We need a vacuum glass lifter for glazing crews and glass workshops. It hangs from a crane hook, grips a pane, and lets the crew turn it through a full circle and tip it between upright and flat. At the moment they sling panes and turn them by hand, which breaks glass and hurts backs. Rating is 500 kg flat and 400 kg upright. Panes are up to 40 mm thick, bowed by up to 8 mm, and gripped within 50 mm of their centre. The smallest is 1.3 m square; on large ones the grip must spread over at least 1.5 m. It has to lock positively at least every 20 degrees of tilt and every quarter turn. There is always a crew around a heavy pane, but one person should be able to work the controls.

The grip must hold twice the rated load at the vacuum where the warning comes on. The warning has to keep going for half an hour if the main supply dies, and letting go must take two deliberate actions. No mains cable or air line to the lifter, and one charge should last a working day. It works outdoors in rain and dust. Crane hooks are up to 50 mm thick and need 90 mm of height to thread in. Halls are low, so keep the glass within 1.5 m of the hook when it lies flat. Keep the lifter under 85 kg.

We'll sell about 300 a year at a middle price. We're an ordinary lifting-gear maker: machining, press work, sheet and tube work, welding and painting in house, with outside suppliers for castings, forgings, extrusions, gears, plastics, rubber, hydraulics and electronics.

## Design

**What the pane asks of the grip**

Upright is the hard case, because only friction holds the pane. 400 kg weighs 3.92 kN. Twice that, at a friction of 0.5, needs 15.7 kN of suction. With the warning set at -60 kPa, that is 0.262 m² of sealed area.

One round pad of that area would be about 580 mm across and leave a large pane unsupported. Four pads with 292 mm sealing lips give 0.268 m² and 16.1 kN, and can stand far apart. Each has 10 mm of sprung float on its cross pin, so all four settle on a bowed pane.

**Reaching both small and large panes**

A rigid cross wide enough for large panes would put its pads off the edge of a 1.3 m one. Each arm therefore slides in a socket, with three pin settings 60 mm apart, and has a second pad seat further in. The pads span 1,573 mm with the arms in, 1,742 mm with them out, and 1,177 mm on the inner seats.

The worst bending comes flat, with the arms out. Each pad carries 1.23 kN, 922 mm beyond the edge of the hub plates: 1.13 kN m on a 60 x 3 mm square tube, or 95 MPa. If a stiff pane rests on only two opposite pads, this doubles to 190 MPa. The 355 MPa yield of S355 is only 1.9 times that; lifting gear asks for 2, so the sockets are of S420, which gives 2.2, or just over 2 with the arm's own weight and a grip 50 mm off centre.

A 50 mm spigot slides in the socket. Fitting it to a raw welded tube would risk jamming on the seam, so the tube is 2 mm clear all round and a milled collar at the mouth does the guiding. A screw in a slot stops an unpinned arm from running out.

**Hands or motors**

At 20 degrees a second, tilting against 690 N m takes about 240 W, five times the pump's power, plus a reducer for that torque. The brief provides a crew, so both axes move by hand and locks hold them. An octagonal handrail, open at the bottom, runs round the cover.

**Holding the tilt**

The tilt pin lies 157 mm off the glass. With half of a 40 mm pane added, 3.92 kN acts at 177 mm, or about 690 N m. A worm gear would hold at any angle, but it costs more than steps. Those lock as often as the brief asks, but leave the pane to the hands in between.

I use a 25 mm sector of 84 mm radius with seven notches, 15 degrees apart, and a sprung pawl. At the rim the force is 8.2 kN. Acting 7 mm above the root of an 11.5 mm tooth, it gives 104 MPa, under a third of the yield. The pawl's 8 mm tooth sees about 260, a third of its own. The pawl's pin lies on the tangent through its tooth, so load cannot turn the pawl out. Horns on the sector stop the lifted pawl just beyond each end notch.

**Turning the pane**

The frame turns on two sealed 6208 bearings with centres 48 mm apart. Upright, the pane overhangs them and loads the rear one with 9.8 kN, including the frame's weight; its static rating is about 18 kN. Flat, the pull passes through the housing's shoulder, the bearings and the shaft nut.

A load 50 mm off centre gives 196 N m. At 72 mm radius that is 2.7 kN on the index plunger, or 23 MPa of shear in its 13.8 mm body, less the key socket in its tip. Eight holes give a lock every 45 degrees.

**Getting the hook over the load**

A straight mast would run into the handrail. The mast's foot therefore rises outward at 40 degrees to the horizontal, which leaves about 150 mm between post and rail for hands. The head then comes back toward the glass. It stops 29 mm short of the arms' plane, or arms set out would strike it as they turn.

The hook consequently bears about 174 mm in front of the glass. The tube sees most at the knee between foot and post, with 400 kg upright: pane and turning frame weigh 4.5 kN and hang about 315 mm behind it, which gives 1.4 kN m, or about 120 MPa in 60 x 3 mm tube, a third of its yield. A 4 mm wall would add 1.8 kg. Plates inside both mitres carry the flange forces round the corners.

**Air and power**

A pump on the mast would need a rotary union. Instead, pump, reservoir, battery and controls all ride on the turning frame, and only coiled hoses follow the arms.

A second vacuum circuit would survive a burst hose, but it doubles reservoir, check valve and slide valve. I kept one circuit for the price, but it can drop the pane: each opposite pair of pads needs its own, and must hold twice the load alone.

The pump runs between -66 and -72 kPa. To release the pane, the operator presses a catch and slides a sleeve; switching off vents nothing. The alarm sounds unless it is held off, so a blown fuse or a broken alarm lead also sets it off. A 9 V cell feeds it when the main supply fails.

**Making 300 a year**

Sawn tube and laser-cut S355 plate, welded and powder coated, need no casting patterns. Bearing seats and pivot bores are finished after welding, since welding moves them. Spindle, pins and pawl are 42CrMo4. Cover and tray are folded 2 mm aluminium. The pad rubber is the one piece that needs a mould, and at 1,200 a year it earns one. Pump, battery, bearings, instruments, switches and fittings are bought.

**Assembly and service**

The weldments are coated first. Bearings go onto the spindle on the bench, and the whole enters the housing from behind. The cover with valve and instruments goes on from the front, then the hub. The equipment tray follows from behind, then mast, arms and pads.

For service the tray comes out backward with its equipment, because hoses and leads pass behind the sockets. One screw on the face keeps the cover in place meanwhile. The filter is changed through an open corner of the cover.

**Check against the brief**

Grip: met flat while all four pads share the load, with 3.3 times it (about 3 on the worst pad, 50 mm off centre), but missed at 1.6 if a stiff pane hangs on only two opposite pads. Missed narrowly with 400 kg upright: a plumb pane would give 2.05, but it is 1.9 as the lifter hangs and 1.8 when tilted some 25 degrees, since the weight then also pulls the pane off the pads. A pair alone holds half that, 0.9, so the pads need 2 / 0.9 = 2.2 times their area; that also moves their seats and adds weight, as worked out below. These figures depend on a friction of 0.5, as on dry glass. Wet, handbooks give 0.2 to 0.3, and even four pads then hold only 0.8 to 1.2 times 400 kg upright: missed in rain. A support must be added under the pane's lower edge, whichever edge that becomes as it turns; wet and dirty glass is to be tested as well.

Pane sizes: met as drawn, 1,177 mm for the smallest and 1,742 mm for large ones, but round pads of 2.2 times the area would span about 1,320 mm on the inner seats. Gripped 50 mm off centre, a 1.3 m pane has room for only 1,200, so socket mouths and pad seats must come 90 mm further in; the outer seats then still span about 1,590 mm. Whether the hoses still pass behind the shorter sockets must be checked. On a 1.3 m pane the arm tips stick out past the corners. Bow: met, with 10 mm of float for 8.

Locks: met, every 15 degrees of tilt (20 asked) and every 45 of rotation (90 asked). Full circle: met, as no hose or lead crosses the spindle and the arms clear the mast's head. Controls by one person: to be tested; I estimate 20 to 25 N at the tilt knob once the pane's weight is off the pawl. There is no balancer, so the heaviest upright pane asks 690 N at 1 m from the pin before the pawl lifts. That takes helpers or a support under the edge. If they slip, it swings, so a hand-cranked, self-locking screw between mast and hub must hold the pane whenever the pawl is up.

Hook: met, the loop is 60 mm wide at its narrowest, beside the head, and about 116 mm high at the middle, for 50 and 90. Headroom: met, 1,291 mm from hook to flat glass, of 1,500. Mass: met as drawn, 72.5 kg of 85 by adding up the pieces. The changes break that: the pads' cores and rubber, now 7.8 kg, gain about 9 with 2.2 times the area, a second circuit adds 2 and the tilt screw perhaps 3, which makes 86.5. The shorter sockets must save 2; that leaves 84.5 on these guesses, without the edge support or wider pad plates, now 5.3 kg of steel. So 85 isn't shown: if the redrawn pieces pass it, plates and lugs must be of aluminium, and it has to be weighed.

Two actions to release: met, catch and then sleeve. Warning without main supply: met by estimate, about 10 hours at 45 mA for the half hour asked. Working day on one charge: to be tested. After eight hours of controls, the 6 Ah battery has about 1.2 hours of pumping left, so leakage decides. Rain and dust: missed by the grip on wet glass, as above; the rest is to be tested: the control box is sealed, but the cover's corners are open and the tilt bushes need regular grease. No mains cable or air line: met, as battery and pump are on board. Price: not costed; parts and hours must be added up before release.

Two more weak spots remain. One burst hose affects all four pads. And true upright is missed with a heavy pane: because the hook sits in front of the glass, the pane hangs 8 to 9 degrees out of plumb in that notch, so the crew must push it straight at the opening. Tilt screw and sector must reach 9 degrees past upright, where the screw holds the pane plumb as long as pane and arms stay below the mast's head. The head's underside is about 1,000 mm above the middle of the frame, so with a grip 50 mm off centre that means panes up to 1.9 m tall; 400 kg of 40 mm glass covers 4 m² and fits only with its long side level. Taller ones must still be pushed straight: how tall are the buyer's panes? Past upright, only about 100 mm stays between post and rail, to be tried with gloved hands.

I have yet to draw these changes into the model that follows, and can't release it before circuits, pads, edge support, tilt screw and shorter sockets are in.

design.py (build123d, millimetres) builds the pieces and their assembly, and ends with product, the parts list, where each made piece names the folder of its shop programs. Its other words: bodies: what moves as one, the first standing still; joins: how the copies of a body hold; joints: a tree, each at 0 in the pose drawn; after: joints that move first; holds_by: the pair that keeps a setting, or hand, or load; stops: copies that meet at the end of a range; springs: their two ends; cables: drawn only; order: each copy with the way it comes from, and how far; show: about six seconds of the product at work; stands: false if it is held, hung or bolted down; mounted: what a wall, door or bench holds; comes_out: pulls right out; bends: pressed aside as the other moves; limbs: a latch, tab or flap that bends as part of its piece; carries: the load of its use; yearly: how many are made in a year; spec: the ratings, loads, sizes and flows of such a product; drives: what moves each axis; tools: tool points with their payload. Part 1 of 3:

FILE: design.py
"""Cordless vacuum glass lifter: 500 kg flat, 400 kg upright, hand tilt and rotation, four sprung pads."""

import math

from build123d import *


# Sizes that end in _H are heights off the glass, toward the operator.
G18, G18_PITCH, G18_CORE = 9.73, 0.907, 8.8  # every port is G1/8, ISO 228
PORT_DEPTH, M5_CLEAR, DRILL_POINT = 8, 5.8, 0.3
HOSE_D, LEAD_D = 8, 4  # the power leads and the loom in the box are flat, of that thickness

# Mast
TUBE = 60
MAST_WALL, MAST_R = 3, 6
PIVOT_H, PIVOT_UP = 157, 51
FOOT_RISE, KNEE_TURN, HEAD_TURN = 40, 47, 84
FOOT_L, POST_L, HEAD_L = 240, 800, 238  # the head ends 29 clear of the arms' plane
CAP_T = 6
MITRE_T, VENT_D = 8, 20  # a vented plate in each joint of the tubes takes the flanges' force round the corner
LOOP_D, LOOP_R, LOOP_AT, LOOP_FLARE, LOOP_WELD = 20, 47, 234, 5, 55
CHEEK_T, CHEEK_L, CHEEK_R = 8, 132, 24
FOOT_START = CHEEK_L + CHEEK_T
FORK_W = TUBE - 2 * CHEEK_T

# Tilt joint and its lock
TILT_RANGE, TILT_STEP = 90, 15
TILT_STOPS = (-0.4, TILT_RANGE + 0.4)  # the hub passes each end notch a little, so that the pawl always drops in
PIVOT_D, PIVOT_THREAD = 20, 16
PIVOT_HEAD, PIVOT_HEAD_T, PIVOT_FLAT, KEY_FLATS, KEY_DEPTH, KEY_R = 30, 5, 12, 10, 7, 1.5
KEEPER_L, KEEPER_W, KEEPER_PLAY = 24, 10, 0.3
BOSS_D, BOSS_L, BOSS_BORE = 40, 40, 25
BUSH_FLANGE = 1.6
SECTOR_T, SECTOR_R = 25, 84  # 400 kg upright put 8.2 kN and 105 MPa on a tooth, a third of its yield
NOTCH_W, NOTCH_ROOT, NOTCH_LEAD = 8.6, SECTOR_R - 7, 0.18  # the notches lead by the angle of their play, which the frame's weight takes up
HORN_ROOT, HORN_TIP = 13.4, [(103, 10.8), (100, 29)]  # seen from the first notch; the upright horn's face follows the way of the pawl's nose
FLAT_HORN_R, FLAT_HORN_CUT = 92, 0.9  # how far the flat horn rises, and by what angle the last notch is widened toward it
SECTOR_FOOT, SECTOR_EDGE = 44, -27  # the edge leaves a socket wrench its way to the hub nut
SECTOR_HOLES, SECTOR_HOLE_D = [(50, -8), (38, 38), (0, 55)], 6.5
PAWL_AT, LOCK_ANGLE, PAWL_LIFT = 114, 45, 6  # the pawl's pin lies on the tangent through its tooth, so no load can turn it out
PAWL_T, PAWL_R, PAWL_THROAT, PAWL_BACK = 25, 19, 94, 112  # toughened: 260 MPa in its tooth, a third of its yield
TOOTH_W, TOOTH_LEAD, TOOTH_FILLET, NOSE_AT, NOSE_END, NOSE_BACK = 8, 0.8, 3, 87, 12.4, 10.5
TAIL_W, WINDOW_W, WINDOW_HIGH = 20, PAWL_T + 2, 29
PAWL_SPRING_AT, PAWL_SEAT, PAWL_LUG, POCKET_D = 22, 110, (127, 32), 13
PAWL_GROOVE_D, PAWL_GROOVE_W, SET_SCREW_D = 18, 7, 6
STEM_AT, STEM_D, STEM_L, SLOT_W = 180, 12, 54, 12.6
STEM_THREAD, STEM_PITCH, STEM_THREAD_L, STEM_RELIEF = 10, 1.5, 20, (7.8, 2.5)
KNOB_THREAD, KNOB_PITCH, KNOB_THREAD_L, KNOB_RELIEF = 6, 1, 10, (4.6, 2.5)
TOMMY_D, TOMMY_AT = 4, 46  # a bar through it tightens the stem

# Rotation joint and its lock
DISC_D, DISC_T, DISC_H = 196, 15, 116
DISC_FACE = DISC_H + DISC_T
DISC_LEAD = 0.6  # the back of each reamed hole is chamfered, for the spindle's pilot and the index pin
PILOT_D, NOSE_THREAD, NOSE_L, FINE_PITCH, WASHER_T = 25, 20, 29, 1.5, 3
DOWEL_D, DOWELS_AT, DOWEL_DEPTH = 6, [(-29, 0), (29, 0)], 8.5  # spring pins ISO 8752 in drilled holes
BEARING_BORE, BEARING_D, BEARING_W = 40, 80, 18  # 6208-2RS
JOURNAL_D, SEAT_D = BEARING_BORE + 0.01, BEARING_D - 0.02  # k5 and N7
REAR_BEARING_H, FRONT_BEARING_H = 39, 87
SPACER_H = REAR_BEARING_H + BEARING_W
SPACER_L = FRONT_BEARING_H - SPACER_H
SEAT_H = FRONT_BEARING_H + BEARING_W
SPINDLE_H, FLANGE_T = 26, 8
SHAFT_CREST, SHAFT_RELIEF, WAIST_D = 39.9, (37.7, REAR_BEARING_H - 2, REAR_BEARING_H + 1), 39.8  # M40 x 1.5 - 6g and the waist pass the bearings freely
HOUSING_D, HOUSING_H, HOUSING_TOP, HOUSING_THROAT = 96, 32, 111, 72
CIRCLIP_T, CIRCLIP_GROOVE_D, CIRCLIP_GROOVE_W = 2.5, 83.5, 2.65  # DIN 472, 80
INDEX_R, INDEX_COUNT, INDEX_D, INDEX_STROKE = 72, 8, 14, 7
INDEX_HOLE, INDEX_PLAY, INDEX_NECK = 14.5, 0.2, 8  # the knob is screwed home on the neck's shoulder
INDEX_TIP_H, INDEX_SEAT_H = 108.5, 132
INDEX_KEY, INDEX_KEY_DEPTH, INDEX_PILOT = 6.1, 6, (6.2, 8)  # a 6 mm key in its tip holds the pin while the knob is tightened
BARREL_D, BARREL_BORE, BARREL_EYE = 26, 15, 8.8
BARREL_H, BARREL_FLOOR_H, BARREL_TOP = DISC_FACE, 154, 158
WELD_PLAY = 0.4

# Cross frame, arms and handrail
ARM_ANGLES = (45, 135, 225, 315)
ARM_H, ARM_R = 78, 5
ARM_WALL, SOCKET_WALL = 2, 3  # 500 kg flat on the arms set out put 95 MPa on a socket's root
ARM_GAP = 3  # room at the socket's mouth for the spigot's weld
ARM_BACK, ARM_FRONT = ARM_H - TUBE / 2, ARM_H + TUBE / 2
PLATE_T = 6
SOCKET_START, MOUTH_END, ARM_END = HOUSING_D / 2, 562, 955
# The spigot bears in the milled collar, on the arm pin and, sideways, with its tail on the socket's wall; the raw bore is 2 wider all round
COLLAR_L, COLLAR_WINDOW, COLLAR_R = 20, 51, 5.5
SOCKET_END = MOUTH_END - COLLAR_L
SPIGOT, SPIGOT_WALL, SPIGOT_R, SPIGOT_START, SPIGOT_END = 50, 3, 6, 215, MOUTH_END + ARM_GAP
ARM_START = SPIGOT_END + MITRE_T
ARM_PIN_AT, ARM_STEP, ARM_SETTINGS = 355, 60, 3
ARM_STROKE = (ARM_SETTINGS - 1) * ARM_STEP
ARM_PIN_SIDES = (1, -1, -1, -1)  # the first is pulled away from the battery
STOP_AT, STOP_D, STOP_HOLE = 380, 6, 6.6  # a screw in the spigot's slot keeps the unpinned arm from running out
STOP_SLOT_W, STOP_SLOT_R, STOP_OVERRUN = 13, 3.5, 1.5  # the slot clears the screw all round at every setting, so no load reaches it
STOP_SLOT_L = ARM_STROKE + STOP_D + 2 * STOP_OVERRUN
ARM_STOPS = (-STOP_OVERRUN, ARM_STROKE + STOP_OVERRUN)
PIN_D, PIN_HOLE, PIN_PLAY, CLIP_WIRE, CLIP_HOLE = 12, 12.5, 0.9, 2.5, 2.8
PAD_AT, INNER_PAD_AT = 900, 620
TRAY_BOSSES, TRAY_BOSS_D, TRAY_BOSS_T = (135, 250), 24, 10
RAIL_D, RAIL_WALL, RAIL_H, RAIL_BEND = 21, 2, 160, 50
RAIL_FLAT, RAIL_SLANT, RAIL_TAIL = 376, 388, 120
RAIL_POST_W = 44
COVER_RESTS = (104, 295)
FACE_SCREW, COVER_LUG_T, COVER_LUG_ROOT = (303, 66), 12, 90  # beside the first socket; it keeps the cover on while the tray is out
FACE_TAP = (5, 11, 4.2, 13)

# Pads
PAD_D, PAD_BACK_H, PAD_LIP, PAD_FACE_H = 300, 30, 3, 6
CORE_D, CORE_BOSS_D, CORE_H, CORE_RIM = 236, 200, 15, 7
CORE_T = PAD_BACK_H - CORE_H
CORE_RECESS_D, CORE_FLOOR = 140, 5  # hollow inside the bolt circle; full vacuum puts 11 MPa on its floor
GROOVE_RADII, GROOVE_DEPTH = (22, 44, 66, 106), 3
SCREEN_D, SCREEN_SEAT, SCREEN_T, SCREEN_H = 16, 15, 3, 9
PORT_LAND = 12.5  # the mould's pin shuts off on the core round its port
PAD_PLATE_D, PAD_PLATE_T = 210, 5
PAD_PLATE_FACE = PAD_BACK_H + PAD_PLATE_T
PAD_BOLT_D, PAD_BOLT_R, PAD_BOLTS, PAD_BOLT_START = 6, 80, 6, 30
PAD_TAP_DRILL, PAD_TAP_DEPTH, PAD_DRILL_DEPTH = 5, 11, 12.6  # blind, so the face stays airtight
PAD_PORT_R, PAD_PORT_ANGLES = 88, (-60, -120, -120, -120)
LUG_W, LUG_HIGH, LUG_T, LUG_FOOT, LUG_TOP = 66, 60, 3, 36, 18
LUG_SIDE = TUBE / 2 + 0.6
LUG_SLOT_W, FLOAT = 12.8, 10
LUG_SLOT_AT = ARM_H - PAD_PLATE_FACE - FLOAT / 2
PEG_D, PEG_L, PEG_AT, SPRING_HOLE = 10, 55, 30, 18

# Springs: wire, outside, active coils, free and fitted length
TILT_SPRING = (1.5, 12, 6, 30, CHEEK_L - PAWL_SEAT)
INDEX_SPRING = (1.2, 13, 5, 27, BARREL_FLOOR_H - INDEX_SEAT_H)
PAD_SPRING = (1.6, 15, 16, 90, ARM_FRONT - ARM_WALL - PAD_PLATE_FACE)

# Cover and panel
COVER_FLAT, COVER_SLANT, COVER_CORNER, COVER_FLANGE_W = 315, 322, 30, 260
COVER_H, COVER_T = 126, 2  # the same sheet as the tray
COVER_INSIDE = COVER_FLAT - COVER_T
COVER_EYE = DISC_D + 10
COVER_TAPER_FROM, COVER_TAPER_W = 10, 130  # top and bottom sides narrow toward the back
COVER_SCREW_AT, COVER_SCREW_H = 45, 54
GAUGE_AT, GAUGE_D = (42, -226), 64
METER_AT, METER_D = (-55, -226), 44
TOGGLE_AT, TOGGLE_D, TOGGLE_BUSH = (-73, -284), 12, 10
LAMPS_AT, LAMP_D = [(-30 + 50 * k, TOGGLE_AT[1]) for k in range(3)], 22
PANEL_HOLES = [((0, 0), COVER_EYE), *((at, d + 0.5) for at, d in [(GAUGE_AT, GAUGE_D), (METER_AT, METER_D), (TOGGLE_AT, TOGGLE_D), *((at, LAMP_D) for at in LAMPS_AT)])]
LAMP_DEPTH, METER_DEPTH, TOGGLE_DEPTH, GAUGE_PORT = 46, 24, 24, 50
VENT_L, VENT_W, VENT_H = 76, 14, 108

# Equipment tray and what it carries. It drops out backward for service, so its hoses and leads pass behind the sockets
TRAY_T = 2
TRAY_FACE = ARM_BACK - TRAY_BOSS_T
TRAY_H = TRAY_FACE - TRAY_T
TRAY_SLANT, TRAY_FLANGE_W, TRAY_FLANGE, TRAY_EYE = 272, 120, 26, 120
HAND_HOLE_AT, HAND_HOLE = (0, -255), (120, 70, 20)  # reaches the gauge's hose and the alarm switches
LEAD_RISE = TRAY_BOSS_T / 2
BEHIND_H, LOOM_H = TRAY_FACE + LEAD_RISE, COVER_H - COVER_T - LEAD_RISE
COVER_DEPTH = COVER_H - TRAY_H
CLINCH = {4: (5.4, 7.9), 5: (6.4, 8.7)}  # hole and body of the clinch nuts
TANK_X, TANK_H, TANK_W, TANK_L, TANK_WALL = -228, 85, 100, 180, 2
TANK_CAP_T, TANK_CAP_W, TANK_CAP_HIGH, TANK_FOOT = 5, 110, 80, 36
TANK_SCREW, TANK_PORT = (22, 26), 26
STREET_D, STREET_LEG, STREET_TURN = 14, 14, 45  # a street elbow points the filter out of the cover's open corner, where it is changed by hand
STREET_MOUTH = Pos(0, 0, STREET_LEG) * Rot(0, STREET_TURN, 0) * Pos(0, 0, STREET_LEG)
PUMP_AT, PUMP_FEET, MOUNT_L = (-12, 255), [(x, y) for x in (-52, 82) for y in (-32, 32)], 15
PUMP_BASE_T, PUMP_AXIS, PUMP_HEAD_W = 2, 32, 62
PUMP_PORTS = [Location((side * PUMP_HEAD_W / 2, -43, 48), (0, side * 90, 0)) for side in (-1, 1)]  # inlet, exhaust
MANIFOLD_Y, MANIFOLD_L, MANIFOLD_W, MANIFOLD_T = -170, 120, 40, 25
MANIFOLD_TOP_PORTS, MANIFOLD_SIDE_PORTS, MANIFOLD_SCREWS = (-16, 16), (-42, -14, 14, 42), [(-48, 20), (48, 20)]
DOCK_AT, DOCK_SIDE, BATTERY_H, DOCK_SCREWS = 290, -87, 83, [(-32, -38), (-32, 38)]  # the pack stands 36 out of the cover, 20 off the socket
ELBOW_RISE, ELBOW_REACH, FITTING_L = 18, 20, 18
HOSE_GRIPS = [((134, 222), 80), ((-138, 222), 135), ((-94, -256), 215), ((94, -256), 310)]  # place and heading of each pad hose's clip
GRIP_W, GRIP_T, GRIP_SCREW = 12, 2, 12
TRAY_LEADS = {  # how far out, behind which sockets and which way round each lead is clipped to the tray
    "pump": (190, [0], 1), "pump switch": (111, [0, 1], 1), "alarm switch": (155, [3], -1), "grip switch": (169, [3], -1),
}
LOOM_LEADS = {"meter": 200, "power lamp": 215, "safe lamp": 230, "alarm lamp": 245, "main switch": 260}  # clipped to the cover, before the fourth socket
LOOM_CORES = [(-6, 3), (3, 6), (-3, -3), (6, 0), (3, -6)]  # where each leaves the plug

# Control box, sealed against rain
BOX_AT, BOX_L, BOX_W, BOX_R, BOX_HIGH, BOX_WALL, LID_HIGH = (245, -10), 150, 110, 7, 56, 3, 10
BOX_SCREWS = [(i * (BOX_L / 2 - BOX_R), j * (BOX_W / 2 - BOX_R)) for i in (-1, 1) for j in (-1, 1)]
ENTRY_RISE, GLAND_D, GLAND_IN, GLAND_OUT = 41, 12, 8, 22
SOUNDER_SIDE, SOUNDER_IN, CONNECTOR_SIDE, CONNECTOR_IN, CONNECTOR_OUT = 23, 24, -23, 20, 45
BOARD_L, BOARD_W, BOARD_T, BOARD_RISE = 116, 90, 1.6, 10
BOARD_SCREWS = [(x, y) for x in (-53, 0, 53) for y in (-40, 40)]
VH, XH = (3.96, 8.5, 16), (2.5, 5.8, 10)  # JST series: pitch, width and height with the plug in
PLUGS = {  # series, pins, place and angle; no two are alike, so none fits another's header
    "battery": (VH, 2, (48, 30), 0), "pump": (VH, 3, (25, 30), 0), "panel": (VH, 7, (-30, CONNECTOR_SIDE), -90),
    "pump switch": (XH, 2, (2, 30), 0), "alarm switch": (XH, 3, (-21, 30), 0), "grip switch": (XH, 4, (-44, 30), 0), "sounder": (XH, 5, (-33, 12), 0),
}
GLAND_LEADS = ("battery", "pump", "pump switch", "alarm switch", "grip switch")
CELL_AT, CELL_HOLES, CELL_HOLE_D = (21, -19), [(-7.34, -11.18), (6.15, 11.17), (19.63, -11.18)], 2.3  # holder MPD BA9VPC for a 9 V PP3

# Slide valve
VALVE_Y, VALVE_H, VALVE_STROKE = -364, 80, 16
VALVE_SPAN, BRACKET_T, BRACKET_W, BRACKET_FOOT, BRACKET_SCREWS = 45, 5, 28, 43, (23, 35)
VALVE_SCREWS = [side * (VALVE_SPAN + x) for side in (-1, 1) for x in BRACKET_SCREWS]
NUT_BAR_W = 24
BRACKET_DROP = -VALVE_Y - COVER_FLAT
SPOOL_D, SPOOL_EYE, SPOOL_START, SPOOL_END, COLLAR_D = 16, 16.5, -60, 52, 24
SPOOL_FLATS, SPOOL_FLATS_L = 21, 14  # a spanner holds it there
SOURCE_HOLES, PAD_HOLES, BORE_BEYOND = (14, 3, 4), (29, 1.5, 12), 3  # place, diameter and count; a seal passes the small ones unharmed
SLEEVE_D, SLEEVE_L, SKIRT_D, SKIRT_L = 38, 58, 29.5, 17
# From home the pads grip for 5.6 mm and vent from 12; between the outer two seals they are shut.
# The catch drops into a step at 7, before they grip, and again at 2.4, where it keeps the valve open; a rim traps its tip.
RIM_D, RIM_L, STEP_D, STEP_L = 35.4, 1.5, 32, 6
SLEEVE_START = VALVE_SPAN - SLEEVE_L
SEALS_AT, SEAL_GROOVE_D, SEAL_GROOVE_W = (8.6, 34.5, 41), 20.1, 3.2  # O-rings 16 x 2.5
CHAMBER, CHAMBER_D = (11.5, 31.5), 19
CATCH_T, CATCH_R, CATCH_W, CATCH_RING, CATCH_EYE, CATCH_ROOT, CATCH_L, CATCH_SLOPE = 0.6, 2.4, 10, 20, 16.3, 12.8, 31, 6


# ---------------------------------------------------------------- outlines and sketches

def stepped(start, *steps, lead=0.5):
    """Outline (radius, z) of a turned face from steps of (diameter, where it ends), chamfered at both ends; a bore takes a negative lead."""
    points, z = [], start
    for d, end in steps:
        points += [(d / 2, z), (d / 2, end)]
        z = end
    first, last = points[0][0], points[-1][0]
    return [(first - lead, start), (first, start + abs(lead)), *points[1:-1], (last, z - abs(lead)), (last - lead, z)]


def half_section(outside, bore=None):
    """The face that is revolved about Z."""
    inside = bore or [(0, outside[0][1]), (0, outside[-1][1])]
    with BuildSketch(Plane.XZ) as section:
        Polygon(*outside, *reversed(inside), align=None)
    return section.sketch


def tapped_hole(d, tapped, drill, drilled):
    """The room of a blind thread below z = 0, with its drill's point."""
    with BuildPart() as room:
        revolve(half_section([(d / 2, 0), (d / 2, -tapped), (drill / 2, -tapped), (drill / 2, -drilled)], [(0, 0), (0, -drilled - DRILL_POINT * drill)]), Axis.Z)
    return room.part


def drilled_hole(d, depth):
    """The room of a blind hole below z = 0, with its drill's point."""
    with BuildPart() as room:
        revolve(half_section([(d / 2, 0), (d / 2, -depth)], [(0, 0), (0, -depth - DRILL_POINT * d)]), Axis.Z)
    return room.part


def box_section(w, h, wall, r, x):
    """A hollow section across X."""
    with BuildSketch(Plane.YZ.offset(x)) as section:
        RectangleRounded(w, h, r)
        RectangleRounded(w - 2 * wall, h - 2 * wall, r - wall, mode=Mode.SUBTRACT)
    return section.sketch


def bent_section(plane, middle, t, r):
    """Sheet of thickness t along its middle line, bent with the inside radius r."""
    with BuildSketch(plane) as section:
        with BuildLine():
            FilletPolyline(*middle, radius=r + t / 2)
        trace(line_width=t)
    return section.sketch


def octagon(flat, slant, corner):
    """A square with its corners cut off; flat and slant are measured from the middle."""
    with BuildSketch() as outline:
        Rectangle(2 * flat, 2 * flat)
        Rectangle(2 * slant, 2 * slant, rotation=45, mode=Mode.INTERSECT)
        fillet(outline.vertices(), corner)
    return outline.sketch


def turned(point, angle):
    a = math.radians(angle)
    return (point[0] * math.cos(a) - point[1] * math.sin(a), point[0] * math.sin(a) + point[1] * math.cos(a))


def mitre(x, turn):
    """The joint plane at x of two tubes, the second of which turns toward +Y."""
    return Plane((x, 0, 0), z_dir=(*turned((1, 0), turn / 2), 0))


def setback(turn):
    """What the mitre's plate takes off each tube's length."""
    return MITRE_T / 2 / math.cos(math.radians(turn / 2))


ON_BASE = (Align.CENTER, Align.CENTER, Align.MIN)
HANGING = (Align.CENTER, Align.CENTER, Align.MAX)
ALONG_X, ALONG_Y = (0, 90, 0), (-90, 0, 0)

ARM_PIN_GRIP, PAD_PIN_GRIP = TUBE, 2 * (LUG_SIDE + LUG_T)
CLIP_GAP = CLIP_WIRE / 2 + PIN_PLAY
TILT_PIN = stepped(-PIVOT_HEAD_T, (PIVOT_HEAD, 0), (PIVOT_D - 0.15, TUBE), (PIVOT_THREAD, TUBE + 26), lead=1)
TILT_BUSH = stepped(-BUSH_FLANGE, (34, 0), (BOSS_BORE + 0.06, 18), lead=0.4), stepped(-BUSH_FLANGE, (PIVOT_D, 18), lead=-0.4)
PIVOT_BOSS = stepped(0, (BOSS_D, BOSS_L)), stepped(0, (BOSS_BORE, BOSS_L), lead=-0.6)
PAWL_PIN = stepped(-TUBE / 2, (PIVOT_D - 0.1, -PAWL_GROOVE_W / 2), (PAWL_GROOVE_D, PAWL_GROOVE_W / 2), (PIVOT_D - 0.1, TUBE / 2), lead=1)
LOCK_STEM = stepped(-STEM_THREAD_L, (STEM_THREAD, -STEM_RELIEF[1]), (STEM_RELIEF[0], 0), (STEM_D, STEM_L), (KNOB_RELIEF[0], STEM_L + KNOB_RELIEF[1]), (KNOB_THREAD, STEM_L + KNOB_THREAD_L), lead=0.8)
SPINDLE = stepped(SPINDLE_H, (SHAFT_CREST, SHAFT_RELIEF[1]), SHAFT_RELIEF[::2], (JOURNAL_D, SPACER_H), (WAIST_D, FRONT_BEARING_H), (JOURNAL_D, SEAT_H),
                  (50, DISC_H - FLANGE_T), (70, DISC_H), (PILOT_D - 0.04, DISC_FACE - 1), (NOSE_THREAD, DISC_FACE + NOSE_L), lead=1)
INNER_SPACER = stepped(0, (50, SPACER_L)), stepped(0, (BEARING_BORE + 0.2, SPACER_L), lead=-0.5)
OUTER_SPACER = stepped(0, (BEARING_D - 0.2, SPACER_L)), stepped(0, (HOUSING_THROAT, SPACER_L), lead=-0.5)
HOUSING = stepped(HOUSING_H, (HOUSING_D, HOUSING_TOP), lead=1), stepped(HOUSING_H, (SEAT_D, SEAT_H), (HOUSING_THROAT, HOUSING_TOP), lead=-1)
INDEX_PIN = stepped(INDEX_TIP_H, (INDEX_D - INDEX_PLAY, INDEX_SEAT_H), (10, BARREL_FLOOR_H - INDEX_STROKE), (INDEX_NECK, BARREL_TOP),
                    (KNOB_RELIEF[0], BARREL_TOP + KNOB_RELIEF[1]), (KNOB_THREAD, BARREL_TOP + KNOB_THREAD_L), lead=0.8)
BARREL = stepped(BARREL_H, (BARREL_D, BARREL_TOP), lead=1), stepped(BARREL_H, (BARREL_BORE, BARREL_FLOOR_H), (BARREL_EYE, BARREL_TOP), lead=-0.5)
ARM_PIN = stepped(-4, (18, 0), (PIN_D, ARM_PIN_GRIP + 8), lead=1)
PAD_PIN = stepped(-4, (18, 0), (PIN_D, PAD_PIN_GRIP + 8), lead=1)
RAIL_CAP = stepped(-8, (RAIL_D - 2 * RAIL_WALL - WELD_PLAY, 0), (RAIL_D, 5), lead=2.5)
PAD_CORE = [(CORE_D / 2, 0), (CORE_D / 2, CORE_RIM), (CORE_BOSS_D / 2, CORE_RIM), (CORE_BOSS_D / 2, CORE_T)]
CORE_RECESS = [(0, CORE_FLOOR), (CORE_RECESS_D / 2, CORE_FLOOR), (CORE_RECESS_D / 2, CORE_T - 1), (CORE_RECESS_D / 2 + 1, CORE_T)]
COLLAR_START, COLLAR_END = CATCH_T - VALVE_SPAN, SLEEVE_START + SKIRT_L - VALVE_STROKE
SPOOL = stepped(SPOOL_START, (SPOOL_D, COLLAR_START), (CATCH_RING, COLLAR_START + 3), (COLLAR_D, COLLAR_END), (SPOOL_D - 0.1, SPOOL_END), lead=1)
SLEEVE = (stepped(SLEEVE_START, (SLEEVE_D, VALVE_SPAN), lead=0.4),
          stepped(SLEEVE_START, (RIM_D, SLEEVE_START + RIM_L), (STEP_D, SLEEVE_START + STEP_L), (SKIRT_D, SLEEVE_START + SKIRT_L), (SPOOL_D, VALVE_SPAN), lead=-0.3))
SLEEVE_GROOVES = [(CHAMBER_D, *CHAMBER), *((SEAL_GROOVE_D, z - SEAL_GROOVE_W / 2, z + SEAL_GROOVE_W / 2) for z in SEALS_AT)]
NOTCH_ANGLES = [FOOT_RISE + LOCK_ANGLE + NOTCH_LEAD - tilt for tilt in range(0, TILT_RANGE + 1, TILT_STEP)]
FLAT_HORN_ANGLE = NOTCH_ANGLES[-1] - FLAT_HORN_CUT
STEM_STROKE = 2 * (STEM_AT - PAWL_AT) * math.sin(math.radians(PAWL_LIFT / 2))
SLOT_ANGLE = -90 - PAWL_LIFT / 2
SLOT_AT = tuple(Vector(STEM_AT, 0) + turned((STEM_STROKE / 2, 0), SLOT_ANGLE))[:2]
ALONG_FOOT = Rot(0, 0, -LOCK_ANGLE)  # the foot's axes, seen from the pawl
PAWL_PIVOT, PAWL_STEM = (ALONG_FOOT * Pos(x, 0) for x in (PAWL_AT, STEM_AT))
PAWL_POCKET = ALONG_FOOT * Pos(PAWL_LUG[0], PAWL_SPRING_AT) * Rot(*ALONG_X)
PAWL_SET_SCREW = PAWL_PIVOT * Pos(0, -PAWL_R) * Rot(90, 0, 0)
LOOP_LEG = (TUBE + LOOP_D) / 2
LOOP_SLANT = (2 * LOOP_R * math.cos(math.radians(LOOP_FLARE)) - LOOP_R - LOOP_LEG) / math.sin(math.radians(LOOP_FLARE))
LOOP_BENDS = [(LOOP_WELD, LOOP_FLARE), (LOOP_SLANT, -180 - 2 * LOOP_FLARE), (LOOP_SLANT, LOOP_FLARE)]  # the straight before each bend, and its angle

RAIL_KNEE = RAIL_SLANT * math.sqrt(2) - RAIL_FLAT
RAIL_HALF = [turned((RAIL_SLANT, -RAIL_TAIL), -45), (RAIL_FLAT, -RAIL_KNEE), (RAIL_FLAT, RAIL_KNEE), (RAIL_KNEE, RAIL_FLAT)]
RAIL_PATH = [*RAIL_HALF, *((-x, y) for x, y in reversed(RAIL_HALF))]

FACE_SCREW_AT = turned(FACE_SCREW, ARM_ANGLES[0])
COVER_HOLES = [*PANEL_HOLES, (FACE_SCREW_AT, M5_CLEAR)]
TRAY_SCREWS = [turned((r, 0), angle) for angle in ARM_ANGLES for r in TRAY_BOSSES]
TRAY_M5 = [*((TANK_X + i * TANK_SCREW[0], j * (TANK_L / 2 + TANK_SCREW[1])) for i in (-1, 1) for j in (-1, 1)), *((x, MANIFOLD_Y + y) for x, y in MANIFOLD_SCREWS)]
DOCK_FEET = [turned((DOCK_AT + x, DOCK_SIDE + y), ARM_ANGLES[0]) for x, y in DOCK_SCREWS]
GRIP_FEET = [tuple(Vector(at) + turned((0, GRIP_SCREW), heading))[:2] for at, heading in HOSE_GRIPS]
TRAY_M4 = DOCK_FEET + GRIP_FEET
TRAY_MOUNTS = [(PUMP_AT[0] + x, PUMP_AT[1] + y) for x, y in PUMP_FEET]
BOX_FEET = [tuple(Vector(BOX_AT) + turned(at, 90))[:2] for at in BOX_SCREWS]
TRAY_HOLES = [([(0, 0)], TRAY_EYE), (TRAY_SCREWS, 7), (TRAY_M5, CLINCH[5][0]), (TRAY_M4, CLINCH[4][0]), (TRAY_MOUNTS + BOX_FEET, 4.5)]


# ---------------------------------------------------------------- mast

def make_mast_foot():
    """Along X from the tilt pin; the slot stops the lock's stem both ways."""
    with BuildPart() as foot:
        extrude(box_section(TUBE, TUBE, MAST_WALL, MAST_R, FOOT_START), FOOT_L)
        split(bisect_by=mitre(FOOT_L - setback(KNEE_TURN), KNEE_TURN), keep=Keep.BOTTOM)
        with BuildSketch():
            with Locations(SLOT_AT):
                SlotOverall(STEM_D + STEM_STROKE, SLOT_W, rotation=SLOT_ANGLE)
        extrude(amount=TUBE, mode=Mode.SUBTRACT)
    return foot.part


def make_mast_post():
    with BuildPart() as post:
        extrude(box_section(TUBE, TUBE, MAST_WALL, MAST_R, -TUBE), POST_L + 2 * TUBE)
        split(bisect_by=mitre(setback(KNEE_TURN), -KNEE_TURN), keep=Keep.TOP)
        split(bisect_by=mitre(POST_L - setback(HEAD_TURN), HEAD_TURN), keep=Keep.BOTTOM)
    return post.part


def make_mast_head():
    with BuildPart() as head:
        extrude(box_section(TUBE, TUBE, MAST_WALL, MAST_R, -TUBE), HEAD_L + TUBE)
        split(bisect_by=mitre(setback(HEAD_TURN), -HEAD_TURN), keep=Keep.TOP)
    return head.part


def division_plate(turn, r):
    """Lies flush between two tubes; both are welded to it all round."""
    with BuildPart() as plate:
        with BuildSketch():
            RectangleRounded(TUBE, TUBE / math.cos(math.radians(turn / 2)), r)
            Circle(VENT_D / 2, mode=Mode.SUBTRACT)
        extrude(amount=MITRE_T)
    return plate.part


def make_knee_plate():
    return division_plate(KNEE_TURN, MAST_R)


def make_head_plate():
    return division_plate(HEAD_TURN, MAST_R)


def make_head_cap():
    with BuildPart() as cap:
        with BuildSketch():
            RectangleRounded(TUBE, TUBE, MAST_R)
        extrude(amount=CAP_T)
    return cap.part


def make_loop():
    """It stands across the head; each leg is welded down one of the head's sides."""
    with BuildPart() as loop:
        with BuildLine() as path:
            at, heading = Vector(-LOOP_LEG, -TUBE / 2), Vector(0, 1)
            for straight, angle in LOOP_BENDS:
                leg = Line(at, at + heading * straight)
                bend = JernArc(leg @ 1, heading, LOOP_R, angle)
                at, heading = bend @ 1, bend % 1
            Line(at, at + heading * LOOP_WELD)
        with BuildSketch(Plane((-LOOP_LEG, -TUBE / 2, 0), z_dir=(0, 1, 0))):
            Circle(LOOP_D / 2)
        sweep(path=path.wire())
    return loop.part


def make_foot_plate():
    """Its window keeps the pawl in line with the sector."""
    with BuildPart() as plate:
        with BuildSketch():
            RectangleRounded(TUBE, TUBE, 2)
            RectangleRounded(WINDOW_W, WINDOW_HIGH, 1, mode=Mode.SUBTRACT)
        extrude(amount=CHEEK_T)
    return plate.part


def make_cheek():
    with BuildPart() as cheek:
        with BuildSketch():
            with BuildLine():
                Polyline((0, -CHEEK_R), (CHEEK_L, -TUBE / 2), (CHEEK_L, TUBE / 2), (0, CHEEK_R))
                CenterArc((0, 0), CHEEK_R, 90, 180)
            make_face()
            with Locations((0, 0), (PAWL_AT, 0)):
                Circle(PIVOT_D / 2, mode=Mode.SUBTRACT)
        extrude(amount=CHEEK_T)
    return cheek.part


def make_pin_keeper():
    """Welded beside the flat of the tilt pin's head, it keeps the pin from turning in the cheeks."""
    with BuildPart() as keeper:
        with BuildSketch():
            RectangleRounded(KEEPER_W, KEEPER_L, 2)
        extrude(amount=PIVOT_HEAD_T)
    return keeper.part


def pawl_outline(stock=0):
    """About the tilt pin, X out through the tooth. The arm clears both horns; the nose meets the upright one, the tooth the flat one."""
    half, tip, lead = TOOTH_W / 2 + stock, NOTCH_ROOT, TOOTH_LEAD + stock
    nose, throat, under = NOSE_AT - stock, PAWL_THROAT - stock, PAWL_AT - PAWL_R
    heel = (PAWL_THROAT, -math.sqrt(under**2 - PAWL_THROAT**2))
    tooth = [(throat, -half), (tip + lead, -half), (tip, lead - half), (tip, half - lead), (tip + lead, half), (nose, half)]
    slope = (NOSE_END - NOSE_BACK) / (PAWL_BACK - NOSE_BACK - NOSE_AT)
    lug = [turned(p, -LOCK_ANGLE) for p in (PAWL_LUG, (PAWL_LUG[0], 0), (under, 0))]
    with BuildSketch() as outline:
        with BuildLine():
            Polyline(heel, *tooth, (nose, NOSE_END + slope * stock), (PAWL_BACK - NOSE_BACK, NOSE_BACK), (PAWL_BACK, 0), *lug)
            RadiusArc(lug[-1], heel, -under)
        make_face()
        fillet([v for v in outline.vertices() if any(math.dist((v.X, v.Y), p) < 0.1 for p in (tooth[0], tooth[-1]))], TOOTH_FILLET)
        with Locations(PAWL_PIVOT):
            Circle(PAWL_R)
        with Locations(ALONG_FOOT * Pos((PAWL_AT + STEM_AT) / 2, 0)):
            SlotCenterToCenter(STEM_AT - PAWL_AT, TAIL_W)
    return outline.sketch


def make_tilt_pawl():
    with BuildPart() as pawl:
        extrude(pawl_outline(), PAWL_T / 2, dir=(0, 0, 1), both=True)
        with Locations(PAWL_PIVOT):
            Hole(PIVOT_D / 2)
        with Locations(PAWL_STEM):
            Hole(STEM_THREAD / 2)
        with Locations(PAWL_SET_SCREW):
            Cylinder(SET_SCREW_D / 2, PAWL_R, align=HANGING, mode=Mode.SUBTRACT)
        with Locations(PAWL_POCKET):
            add(drilled_hole(POCKET_D, PAWL_LUG[0] - PAWL_SEAT), mode=Mode.SUBTRACT)
    return pawl.part


def make_pawl_pin():
    """It turns with the pawl, whose set screw stands in its groove."""
    with BuildPart() as pin:
        revolve(half_section(PAWL_PIN), Axis.Z)
    return pin.part


def make_lock_stem():
    with BuildPart() as stem:
        revolve(half_section(LOCK_STEM), Axis.Z)
        with Locations(Location((0, 0, TOMMY_AT), ALONG_X)):
            Hole(TOMMY_D / 2)
    return stem.part


def make_tilt_pin():
    with BuildPart() as pin:
        revolve(half_section(TILT_PIN), Axis.Z)
        with Locations((PIVOT_FLAT + PIVOT_HEAD / 2, 0)):
            Box(PIVOT_HEAD, PIVOT_HEAD, PIVOT_HEAD_T, align=HANGING, mode=Mode.SUBTRACT)
        with BuildSketch(Plane.XY.offset(-PIVOT_HEAD_T)) as key:
            RegularPolygon(KEY_FLATS / 2 + 0.1, 6, major_radius=False)
            fillet(key.vertices(), KEY_R)
        extrude(amount=KEY_DEPTH, mode=Mode.SUBTRACT)
    return pin.part


def coil_spring(wire, outside, coils, free, fitted):
    return ring(outside - 2 * wire, outside, fitted)  # the room that the fitted coils take


def make_tilt_spring():
    return coil_spring(*TILT_SPRING)


def make_index_spring():
    return coil_spring(*INDEX_SPRING)


def make_pad_spring():
    return coil_spring(*PAD_SPRING)


# ---------------------------------------------------------------- hub

def sector_outline():
    """About the tilt pin, X away from the glass. A horn at each end of the rim stops the lifted pawl; the notches' cutter forms the flat horn's face."""
    base = DISC_FACE - PIVOT_H
    horn = [turned(p, NOTCH_ANGLES[0]) for p in ((math.sqrt(SECTOR_R**2 - HORN_ROOT**2), HORN_ROOT), *HORN_TIP)]
    toe = (math.sqrt(FLAT_HORN_R**2 - SECTOR_EDGE**2), SECTOR_EDGE)
    tip, root = (turned((r, 0), FLAT_HORN_ANGLE) for r in (FLAT_HORN_R, SECTOR_R))
    with BuildSketch() as outline:
        with BuildLine():
            Polyline(*horn, (base, SECTOR_FOOT), (base, SECTOR_EDGE), toe)
            RadiusArc(toe, tip, -FLAT_HORN_R)
            Line(tip, root)
            RadiusArc(root, horn[0], -SECTOR_R)
        make_face()
    return outline.sketch


def make_sector():
    with BuildPart() as sector:
        extrude(sector_outline(), SECTOR_T, dir=(0, 0, 1))
        with BuildSketch():
            Circle((BOSS_D + WELD_PLAY) / 2)
            for angle in (*NOTCH_ANGLES, FLAT_HORN_ANGLE):
                with Locations(turned((NOTCH_ROOT + SECTOR_R / 2, 0), angle)):
                    SlotCenterToCenter(SECTOR_R, NOTCH_W, rotation=angle)
            with Locations(*SECTOR_HOLES):  # fixture holes
                Circle(SECTOR_HOLE_D / 2)
        extrude(amount=SECTOR_T, mode=Mode.SUBTRACT)
    return sector.part


def make_pivot_boss():
    with BuildPart() as boss:
        revolve(half_section(*PIVOT_BOSS), Axis.Z)
    return boss.part


def make_tilt_bush():
    with BuildPart() as bush:
        revolve(half_section(*TILT_BUSH), Axis.Z)
    return bush.part


def make_hub_disc():
    with BuildPart() as disc:
        with BuildSketch():
            Circle(DISC_D / 2)
            Circle(PILOT_D / 2, mode=Mode.SUBTRACT)
            with Locations((0, -INDEX_R)):
                Circle(INDEX_D / 2, mode=Mode.SUBTRACT)
        extrude(amount=DISC_T)
        chamfer([wire.edge() for wire in disc.faces().sort_by(Axis.Z)[0].inner_wires()], DISC_LEAD)
        with Locations(*[(*at, DOWEL_DEPTH) for at in DOWELS_AT]):
            Cylinder(DOWEL_D / 2, DOWEL_DEPTH, align=HANGING, mode=Mode.SUBTRACT)
            Cone(DOWEL_D / 2, 0, DRILL_POINT * DOWEL_D, align=ON_BASE, mode=Mode.SUBTRACT)
    return disc.part


def make_index_barrel():
    with BuildPart() as barrel:
        revolve(half_section(*BARREL), Axis.Z)
    return barrel.part


def make_index_pin():
    with BuildPart() as pin:
        revolve(half_section(INDEX_PIN), Axis.Z)
        with Locations(Location((0, 0, INDEX_TIP_H), (180, 0, 0))):
            add(drilled_hole(*INDEX_PILOT), mode=Mode.SUBTRACT)
        with BuildSketch(Plane.XY.offset(INDEX_TIP_H)):
            RegularPolygon(INDEX_KEY / 2, 6, major_radius=False)
        extrude(amount=INDEX_KEY_DEPTH, mode=Mode.SUBTRACT)
    return pin.part


def make_spindle():
    with BuildPart() as spindle:
        revolve(half_section(SPINDLE), Axis.Z)
        with Locations(*[(*at, DISC_H) for at in DOWELS_AT]):
            Hole(DOWEL_D / 2)
    return spindle.part


def make_inner_spacer():
    with BuildPart() as spacer:
        revolve(half_section(*INNER_SPACER), Axis.Z)
    return spacer.part


def make_outer_spacer():
    with BuildPart() as spacer:
        revolve(half_section(*OUTER_SPACER), Axis.Z)
    return spacer.part


# ---------------------------------------------------------------- cross frame and arms

def make_bearing_housing():
    with BuildPart() as housing:
        revolve(half_section(*HOUSING), Axis.Z)
        with Locations((0, 0, REAR_BEARING_H)):
            Cylinder(CIRCLIP_GROOVE_D / 2, CIRCLIP_GROOVE_W, align=HANGING, mode=Mode.SUBTRACT)
    return housing.part


def make_back_plate():
    with BuildPart() as plate:
        with BuildSketch():
            Circle(DISC_D / 2)
            Circle((HOUSING_D + WELD_PLAY) / 2, mode=Mode.SUBTRACT)
        extrude(amount=PLATE_T)
    return plate.part


def make_index_plate():
    with BuildPart() as plate:
        add(make_back_plate())
        with PolarLocations(INDEX_R, INDEX_COUNT):
            Hole(INDEX_HOLE / 2)
    return plate.part


def make_socket():
    """Sockets, spigots and arms lie along X, measured from the spindle."""
    with BuildPart() as socket:
        extrude(box_section(TUBE, TUBE, SOCKET_WALL, ARM_R, SOCKET_START), SOCKET_END - SOCKET_START)
        with Locations(Location((ARM_PIN_AT, 0, 0), ALONG_Y)):
            Hole(PIN_HOLE / 2)
        with Locations((STOP_AT, 0)):
            Cylinder(STOP_HOLE / 2, TUBE, align=HANGING, mode=Mode.SUBTRACT)
    return socket.part


def make_socket_collar():
    with BuildPart() as collar:
        with BuildSketch():
            RectangleRounded(TUBE, TUBE, ARM_R)
            RectangleRounded(COLLAR_WINDOW, COLLAR_WINDOW, COLLAR_R, mode=Mode.SUBTRACT)
        extrude(amount=COLLAR_L)
    return collar.part


def make_spigot():
    with BuildPart() as spigot:
        extrude(box_section(SPIGOT, SPIGOT, SPIGOT_WALL, SPIGOT_R, SPIGOT_START), SPIGOT_END - SPIGOT_START)
        with Locations(*[Location((ARM_PIN_AT - k * ARM_STEP, 0, 0), ALONG_Y) for k in range(ARM_SETTINGS)]):
            Hole(PIN_HOLE / 2)
        with BuildSketch():
            with Locations((STOP_AT - ARM_STROKE / 2, 0)):
                RectangleRounded(STOP_SLOT_L, STOP_SLOT_W, STOP_SLOT_R)
        extrude(amount=-SPIGOT, mode=Mode.SUBTRACT)
    return spigot.part


def make_joint_plate():
    return division_plate(0, ARM_R)


def make_arm():
    with BuildPart() as arm:
        extrude(box_section(TUBE, TUBE, ARM_WALL, ARM_R, ARM_START), ARM_END - ARM_START)
        for seat in (PAD_AT, INNER_PAD_AT):
            with Locations(Location((seat, 0, 0), ALONG_Y)):
                Hole(PIN_HOLE / 2)
            with Locations((seat - PEG_AT, 0), (seat + PEG_AT, 0)):  # the pad's springs pass the back wall
                Cylinder(SPRING_HOLE / 2, TUBE, align=HANGING, mode=Mode.SUBTRACT)
    return arm.part


def clevis_pin(outline, grip):
    with BuildPart() as pin:
        revolve(half_section(outline), Axis.Z)
        with Locations(Location((0, 0, grip + CLIP_GAP), ALONG_Y)):
            Hole(CLIP_HOLE / 2)
    return pin.part


def make_arm_pin():
    return clevis_pin(ARM_PIN, ARM_PIN_GRIP)


def make_pad_pin():
    return clevis_pin(PAD_PIN, PAD_PIN_GRIP)


def make_tray_boss():
    with BuildPart() as boss:
        Cylinder(TRAY_BOSS_D / 2, TRAY_BOSS_T, align=ON_BASE)
        Hole(3)  # M6
    return boss.part


def make_rail_post():
    with BuildPart() as post:
        with BuildSketch():
            Rectangle(RAIL_POST_W, RAIL_H - RAIL_D / 2 - ARM_FRONT, align=(Align.CENTER, Align.MIN))
        extrude(amount=PLATE_T)
    return post.part


def make_cover_rest():
    """Carries the cover's face above the socket, so that hoses and leads can't be pinched."""
    with BuildPart() as rest:
        with BuildSketch():
            Rectangle(RAIL_POST_W, COVER_H - COVER_T - ARM_FRONT, align=(Align.CENTER, Align.MIN))
        extrude(amount=PLATE_T)
    return rest.part


def make_cover_lug():
    """Stands out from the socket's side, X across the arm and Y off the glass; the screw goes into its top edge."""
    root, tip, top = TUBE / 2, FACE_SCREW[1] + COVER_LUG_T / 2, COVER_H - COVER_T
    with BuildPart() as lug:
        with BuildSketch():
            Polygon((root, COVER_LUG_ROOT), (tip, ARM_FRONT - 2), (tip, top), (root + 15, top), (root, ARM_FRONT - ARM_R), align=None)
        extrude(amount=COVER_LUG_T)
        with Locations(Location((FACE_SCREW[1], top, COVER_LUG_T / 2), ALONG_Y)):
            add(tapped_hole(*FACE_TAP), mode=Mode.SUBTRACT)
    return lug.part


def make_handrail():
    with BuildPart() as rail:
        with BuildLine() as path:
            FilletPolyline(*RAIL_PATH, radius=RAIL_BEND)
        with BuildSketch(Plane((*RAIL_PATH[0], 0), z_dir=(1, 1, 0))):
            Circle(RAIL_D / 2)
            Circle(RAIL_D / 2 - RAIL_WALL, mode=Mode.SUBTRACT)
        sweep(path=path.wire())
    return rail.part


def make_rail_cap():
    with BuildPart() as cap:
        revolve(half_section(RAIL_CAP), Axis.Z)
    return cap.part


# ---------------------------------------------------------------- pads

def make_pad_plate():
    """Turned over, it has its port on the outer side."""
    with BuildPart() as plate:
        with BuildSketch():
            Circle(PAD_PLATE_D / 2)
            with PolarLocations(PAD_BOLT_R, PAD_BOLTS, PAD_BOLT_START):
                Circle(0.55 * PAD_BOLT_D, mode=Mode.SUBTRACT)
            with Locations(turned((PAD_PORT_R, 0), PAD_PORT_ANGLES[-1])):
                Circle(10, mode=Mode.SUBTRACT)
            with Locations((-PEG_AT, 0), (PEG_AT, 0)):
                Circle(PEG_D / 2, mode=Mode.SUBTRACT)
        extrude(amount=PAD_PLATE_T)
    return plate.part


def make_pad_lug():
    """A channel that stands on the pad plate, its slotted web beside the arm."""
    x, y = (LUG_W - LUG_T) / 2, LUG_T / 2
    with BuildPart() as lug:
        extrude(bent_section(Plane.XY, [(-x, LUG_FOOT), (-x, y), (x, y), (x, LUG_FOOT)], LUG_T, LUG_T), LUG_HIGH, dir=(0, 0, 1))
        with BuildSketch(Plane.YZ):
            Polygon((LUG_FOOT, 2 * LUG_T), (LUG_FOOT, LUG_HIGH), (LUG_TOP, LUG_HIGH), align=None)
        extrude(amount=LUG_W, both=True, mode=Mode.SUBTRACT)
        with BuildSketch(Plane.XZ):
            with Locations((0, LUG_SLOT_AT)):
                SlotOverall(PIN_D + FLOAT, LUG_SLOT_W, rotation=90)
        extrude(amount=-LUG_T, mode=Mode.SUBTRACT)
    return lug.part


def make_pad_core():
    with BuildPart() as core:
        revolve(half_section(PAD_CORE, [(0, 0), *CORE_RECESS]), Axis.Z)
        with Locations((0, 0, CORE_T)), PolarLocations(PAD_BOLT_R, PAD_BOLTS, PAD_BOLT_START):
            add(tapped_hole(PAD_BOLT_D, PAD_TAP_DEPTH, PAD_TAP_DRILL, PAD_DRILL_DEPTH), mode=Mode.SUBTRACT)
        with Locations((PAD_PORT_R, 0)):
            Hole(G18 / 2)
    return core.part

def make_pad_rubber():
    """A domed sealing lip round a grooved friction face, vulcanised onto the core."""
    lip, rim, boss, shelf = PAD_D / 2, CORE_D / 2, CORE_BOSS_D / 2, CORE_H + CORE_RIM
    crown = (PAD_PLATE_D / 2 + 3, PAD_BACK_H)
    with BuildPart() as rubber:
        with BuildSketch(Plane.XZ):
            with BuildLine():
                Polyline((rim + 5, 14), (rim, PAD_FACE_H), (0, PAD_FACE_H), (0, CORE_H), (rim, CORE_H), (rim, shelf), (boss, shelf), (boss, PAD_BACK_H), crown)
                ThreePointArc(crown, (132, 21), (lip, PAD_LIP))
                Polyline((lip, PAD_LIP), (lip - 0.5, 0), (lip - 4, 0))
                ThreePointArc((lip - 4, 0), (135, 10), (rim + 5, 14))
            make_face()
            with Locations(*[(r, PAD_FACE_H) for r in GROOVE_RADII]):
                Trapezoid(6, GROOVE_DEPTH, 75, align=(Align.CENTER, Align.MIN), mode=Mode.SUBTRACT)
        revolve(axis=Axis.Z)
        with BuildSketch(Plane.XY.offset(PAD_FACE_H)):  # channels that lead the air to the port
            for angle in (0, 60, 120):
                Rectangle(CORE_D + 8, 5, rotation=angle)
        extrude(amount=GROOVE_DEPTH - 0.5, mode=Mode.SUBTRACT)
        with Locations((PAD_PORT_R, 0)):
            Cylinder(SCREEN_SEAT / 2, SCREEN_H + SCREEN_T, align=ON_BASE, mode=Mode.SUBTRACT)
            Hole(PORT_LAND / 2)
    return rubber.part


# ---------------------------------------------------------------- cover, tray and vacuum circuit

def make_cover():
    """Its face is z = 0; the four square sides fold back, the slanted ones stay open for the arms."""
    edge, middle = COVER_FLAT - 2 * COVER_T, COVER_FLAT - COVER_T / 2
    with BuildPart() as cover:
        extrude(octagon(edge, COVER_SLANT, COVER_CORNER), -COVER_T)
        for angle in range(0, 360, 90):
            fold = [(edge - 5, -COVER_T / 2), (middle, -COVER_T / 2), (middle, -COVER_DEPTH)]
            extrude(bent_section(Plane.XZ.rotated((0, 0, angle)), fold, COVER_T, COVER_T), COVER_FLANGE_W / 2, both=True)
        with BuildSketch(Plane.XZ.offset(edge), Plane.XZ.offset(-COVER_FLAT)):
            Polygon((COVER_FLANGE_W / 2, -COVER_TAPER_FROM), (COVER_TAPER_W / 2, -COVER_DEPTH), (COVER_FLANGE_W / 2, -COVER_DEPTH), align=None)
            mirror(about=Plane.YZ)
        extrude(amount=2 * COVER_T, dir=(0, -1, 0), mode=Mode.SUBTRACT)
        for at, d in COVER_HOLES:
            with Locations(at):
                Hole(d / 2)
        with BuildSketch(Plane.XZ, Plane.YZ):
            with Locations(*[(side * COVER_SCREW_AT, COVER_SCREW_H - COVER_H) for side in (-1, 1)]):
                Circle(M5_CLEAR / 2)
        extrude(amount=COVER_FLAT, both=True, mode=Mode.SUBTRACT)
        with BuildSketch(Plane.XZ):  # bottom side: the valve's brackets
            with Locations(*[(x, VALVE_H - COVER_H) for x in VALVE_SCREWS]):
                Circle(M5_CLEAR / 2)
        extrude(amount=COVER_FLAT, mode=Mode.SUBTRACT)
        with BuildSketch(Plane.YZ):  # right side: the sounder's vent
            with Locations((0, VENT_H - COVER_H)):
                SlotOverall(VENT_L, VENT_W)
        extrude(amount=COVER_FLAT, mode=Mode.SUBTRACT)
    return cover.part


def make_tray():
    edge, middle = COVER_INSIDE - 2 * TRAY_T, COVER_INSIDE - TRAY_T / 2
    with BuildPart() as tray:
        extrude(octagon(edge, TRAY_SLANT, COVER_CORNER), TRAY_T)
        for angle in range(0, 360, 90):
            fold = [(edge - 5, TRAY_T / 2), (middle, TRAY_T / 2), (middle, TRAY_FLANGE)]
            extrude(bent_section(Plane.XZ.rotated((0, 0, angle)), fold, TRAY_T, TRAY_T), TRAY_FLANGE_W / 2, both=True)
        for places, d in TRAY_HOLES:
            with Locations(*places):
                Hole(d / 2)
        with BuildSketch():
            with Locations(HAND_HOLE_AT):
                RectangleRounded(*HAND_HOLE)
        extrude(amount=TRAY_T, mode=Mode.SUBTRACT)
        with BuildSketch(Plane.XZ, Plane.YZ):
            with Locations(*[(side * COVER_SCREW_AT, COVER_SCREW_H - TRAY_H) for side in (-1, 1)]):
                Circle(CLINCH[5][0] / 2)
        extrude(amount=COVER_FLAT, both=True, mode=Mode.SUBTRACT)
    return tray.part


def make_reservoir_tube():
    with BuildPart() as tube:
        extrude(box_section(TANK_W, TUBE, TANK_WALL, ARM_R, -TANK_L / 2), TANK_L)
    return tube.part


def make_reservoir_cap():
    """Closes the tube at y = 0 and folds out as its foot."""
    t = TANK_CAP_T
    with BuildPart() as cap:
        extrude(bent_section(Plane.YZ, [(t / 2, TANK_CAP_HIGH), (t / 2, t / 2), (TANK_FOOT, t / 2)], t, t), TANK_CAP_W / 2, both=True)
        with Locations((-TANK_SCREW[0], TANK_SCREW[1]), TANK_SCREW):
            Hole(M5_CLEAR / 2)
        with Locations(*[Location((side * TANK_PORT, 0, TANK_H - TRAY_FACE), ALONG_Y) for side in (-1, 1)]):
            Hole(G18 / 2)
    return cap.part


def make_manifold():
    """About its through bore; eight ports for the pads, the valve, the gauge, the alarm switch and the grip switch."""
    half = MANIFOLD_T / 2
    ports = [*(Location((x, 0, half)) for x in MANIFOLD_TOP_PORTS), *(Location((x, -half, 0), (90, 0, 0)) for x in MANIFOLD_SIDE_PORTS),
             *(Location((side * MANIFOLD_L / 2, 0, 0), (0, side * 90, 0)) for side in (-1, 1))]
    with BuildPart() as manifold:
        with Locations((0, MANIFOLD_W / 2 - half)):
            Box(MANIFOLD_L, MANIFOLD_W, MANIFOLD_T)
        Cylinder(G18_CORE / 2, MANIFOLD_L, rotation=ALONG_X, mode=Mode.SUBTRACT)
        with Locations(*ports):
            Cylinder(G18 / 2, PORT_DEPTH, align=HANGING, mode=Mode.SUBTRACT)
            Cylinder(G18_CORE / 2 - 0.05, half, align=HANGING, mode=Mode.SUBTRACT)
        with Locations(*MANIFOLD_SCREWS):
            Hole(M5_CLEAR / 2)
    return manifold.part


def make_valve_bracket():
    """Its foot's top is z = 0, its leg's face toward the sleeve x = 0."""
    t = BRACKET_T
    with BuildPart() as bracket:
        extrude(bent_section(Plane.XZ, [(-BRACKET_FOOT, -t / 2), (-t / 2, -t / 2), (-t / 2, -BRACKET_DROP)], t, t), BRACKET_W / 2, both=True)
        with Locations(Location((0, 0, -BRACKET_DROP), ALONG_X)):
            Cylinder(BRACKET_W / 2, t, align=HANGING)
            Hole(SPOOL_EYE / 2)
        with Locations(*[(-x, 0) for x in BRACKET_SCREWS]):
            Hole(M5_CLEAR / 2)
    return bracket.part


def make_nut_bar():
    """Takes the valve's screws inside the cover, and spreads a hand's force over its sheet."""
    with BuildPart() as bar:
        Box(2 * (VALVE_SPAN + BRACKET_FOOT), NUT_BAR_W, PLATE_T, align=ON_BASE)
        with Locations(*[(x, 0) for x in VALVE_SCREWS]):
            Hole(2.5)  # M5
    return bar.part


def make_valve_spool():
    """Two blind bores, from the reservoir and from the pads, open sideways under the sleeve; the collar stops sleeve and catch."""
    with BuildPart() as spool:
        revolve(half_section(SPOOL), Axis.Z)
        with Locations(*[(0, side * (SPOOL_FLATS + COLLAR_D) / 2, COLLAR_START + 3) for side in (-1, 1)]):
            Box(COLLAR_D, COLLAR_D, SPOOL_FLATS_L, align=ON_BASE, mode=Mode.SUBTRACT)
        for mouth, turn, (cross, d, count) in ((SPOOL_START, 180, SOURCE_HOLES), (SPOOL_END, 0, PAD_HOLES)):
            with Locations(Location((0, 0, mouth), (turn, 0, 0))):
                add(tapped_hole(G18, PORT_DEPTH, G18_CORE, abs(cross - mouth) + BORE_BEYOND), mode=Mode.SUBTRACT)
            with Locations((0, 0, cross)), PolarLocations(SPOOL_D / 2, count):
                Cylinder(d / 2, SPOOL_D / 2 + 1, rotation=ALONG_X, mode=Mode.SUBTRACT)
    return spool.part


def make_valve_sleeve():
    """Its chamber joins both bores to grip; slid left, it shuts the reservoir and uncovers the pads' holes."""
    with BuildPart() as sleeve:
        revolve(half_section(*SLEEVE), Axis.Z)
        for d, start, end in SLEEVE_GROOVES:
            with Locations((0, 0, start)):
                Cylinder(d / 2, end - start, align=ON_BASE, mode=Mode.SUBTRACT)
    return sleeve.part


def make_valve_catch():
    """A ring on the spool with a leaf that stands in the sleeve's way until a finger presses it under the skirt."""
    run, rise = turned((CATCH_L, 0), CATCH_SLOPE)
    middle = [(0, CATCH_T / 2), (CATCH_ROOT, CATCH_T / 2), (CATCH_ROOT + rise, CATCH_T / 2 + run)]
    with BuildPart() as catch:
        extrude(bent_section(Plane.XZ, middle, CATCH_T, CATCH_R), CATCH_W / 2, both=True)
        Cylinder(CATCH_RING / 2, CATCH_T, align=ON_BASE)
        Hole(CATCH_EYE / 2)
    return catch.part


def make_control_board():
    with BuildPart() as board:
        with BuildSketch():
            Rectangle(BOARD_L, BOARD_W)
            with Locations(*BOARD_SCREWS):
                Circle(1.6, mode=Mode.SUBTRACT)
            for series, pins, at, angle in PLUGS.values():
                if series == VH:
                    with Locations(Location(at, angle)), GridLocations(VH[0], 0, pins, 1):
                        Circle(0.85, mode=Mode.SUBTRACT)
            with Locations(CELL_AT), Locations(*CELL_HOLES):
                Circle(CELL_HOLE_D / 2, mode=Mode.SUBTRACT)
        extrude(amount=BOARD_T)
    return board.part


# ---------------------------------------------------------------- bought parts

def ring(bore, outside, length, edge=0):
    with BuildPart() as part:
        Cylinder(outside / 2, length, align=ON_BASE)
        if bore:
            Hole(bore / 2)
        if edge:
            chamfer(part.edges().filter_by(GeomType.CIRCLE), edge)
    return part.part


def hexagon(flats, high, bore=0):
    """A nut or head, its corners chamfered."""
    r, drop = flats / 2, flats * 0.06
    with BuildPart() as part:
        with BuildSketch():
            RegularPolygon(r, 6, major_radius=False)
        extrude(amount=high)
        revolve(half_section([(r - 0.1, 0), (1.16 * r, drop), (1.16 * r, high - drop), (r - 0.1, high)]), Axis.Z, mode=Mode.INTERSECT)
        if bore:
            Hole(bore / 2)
    return part.part
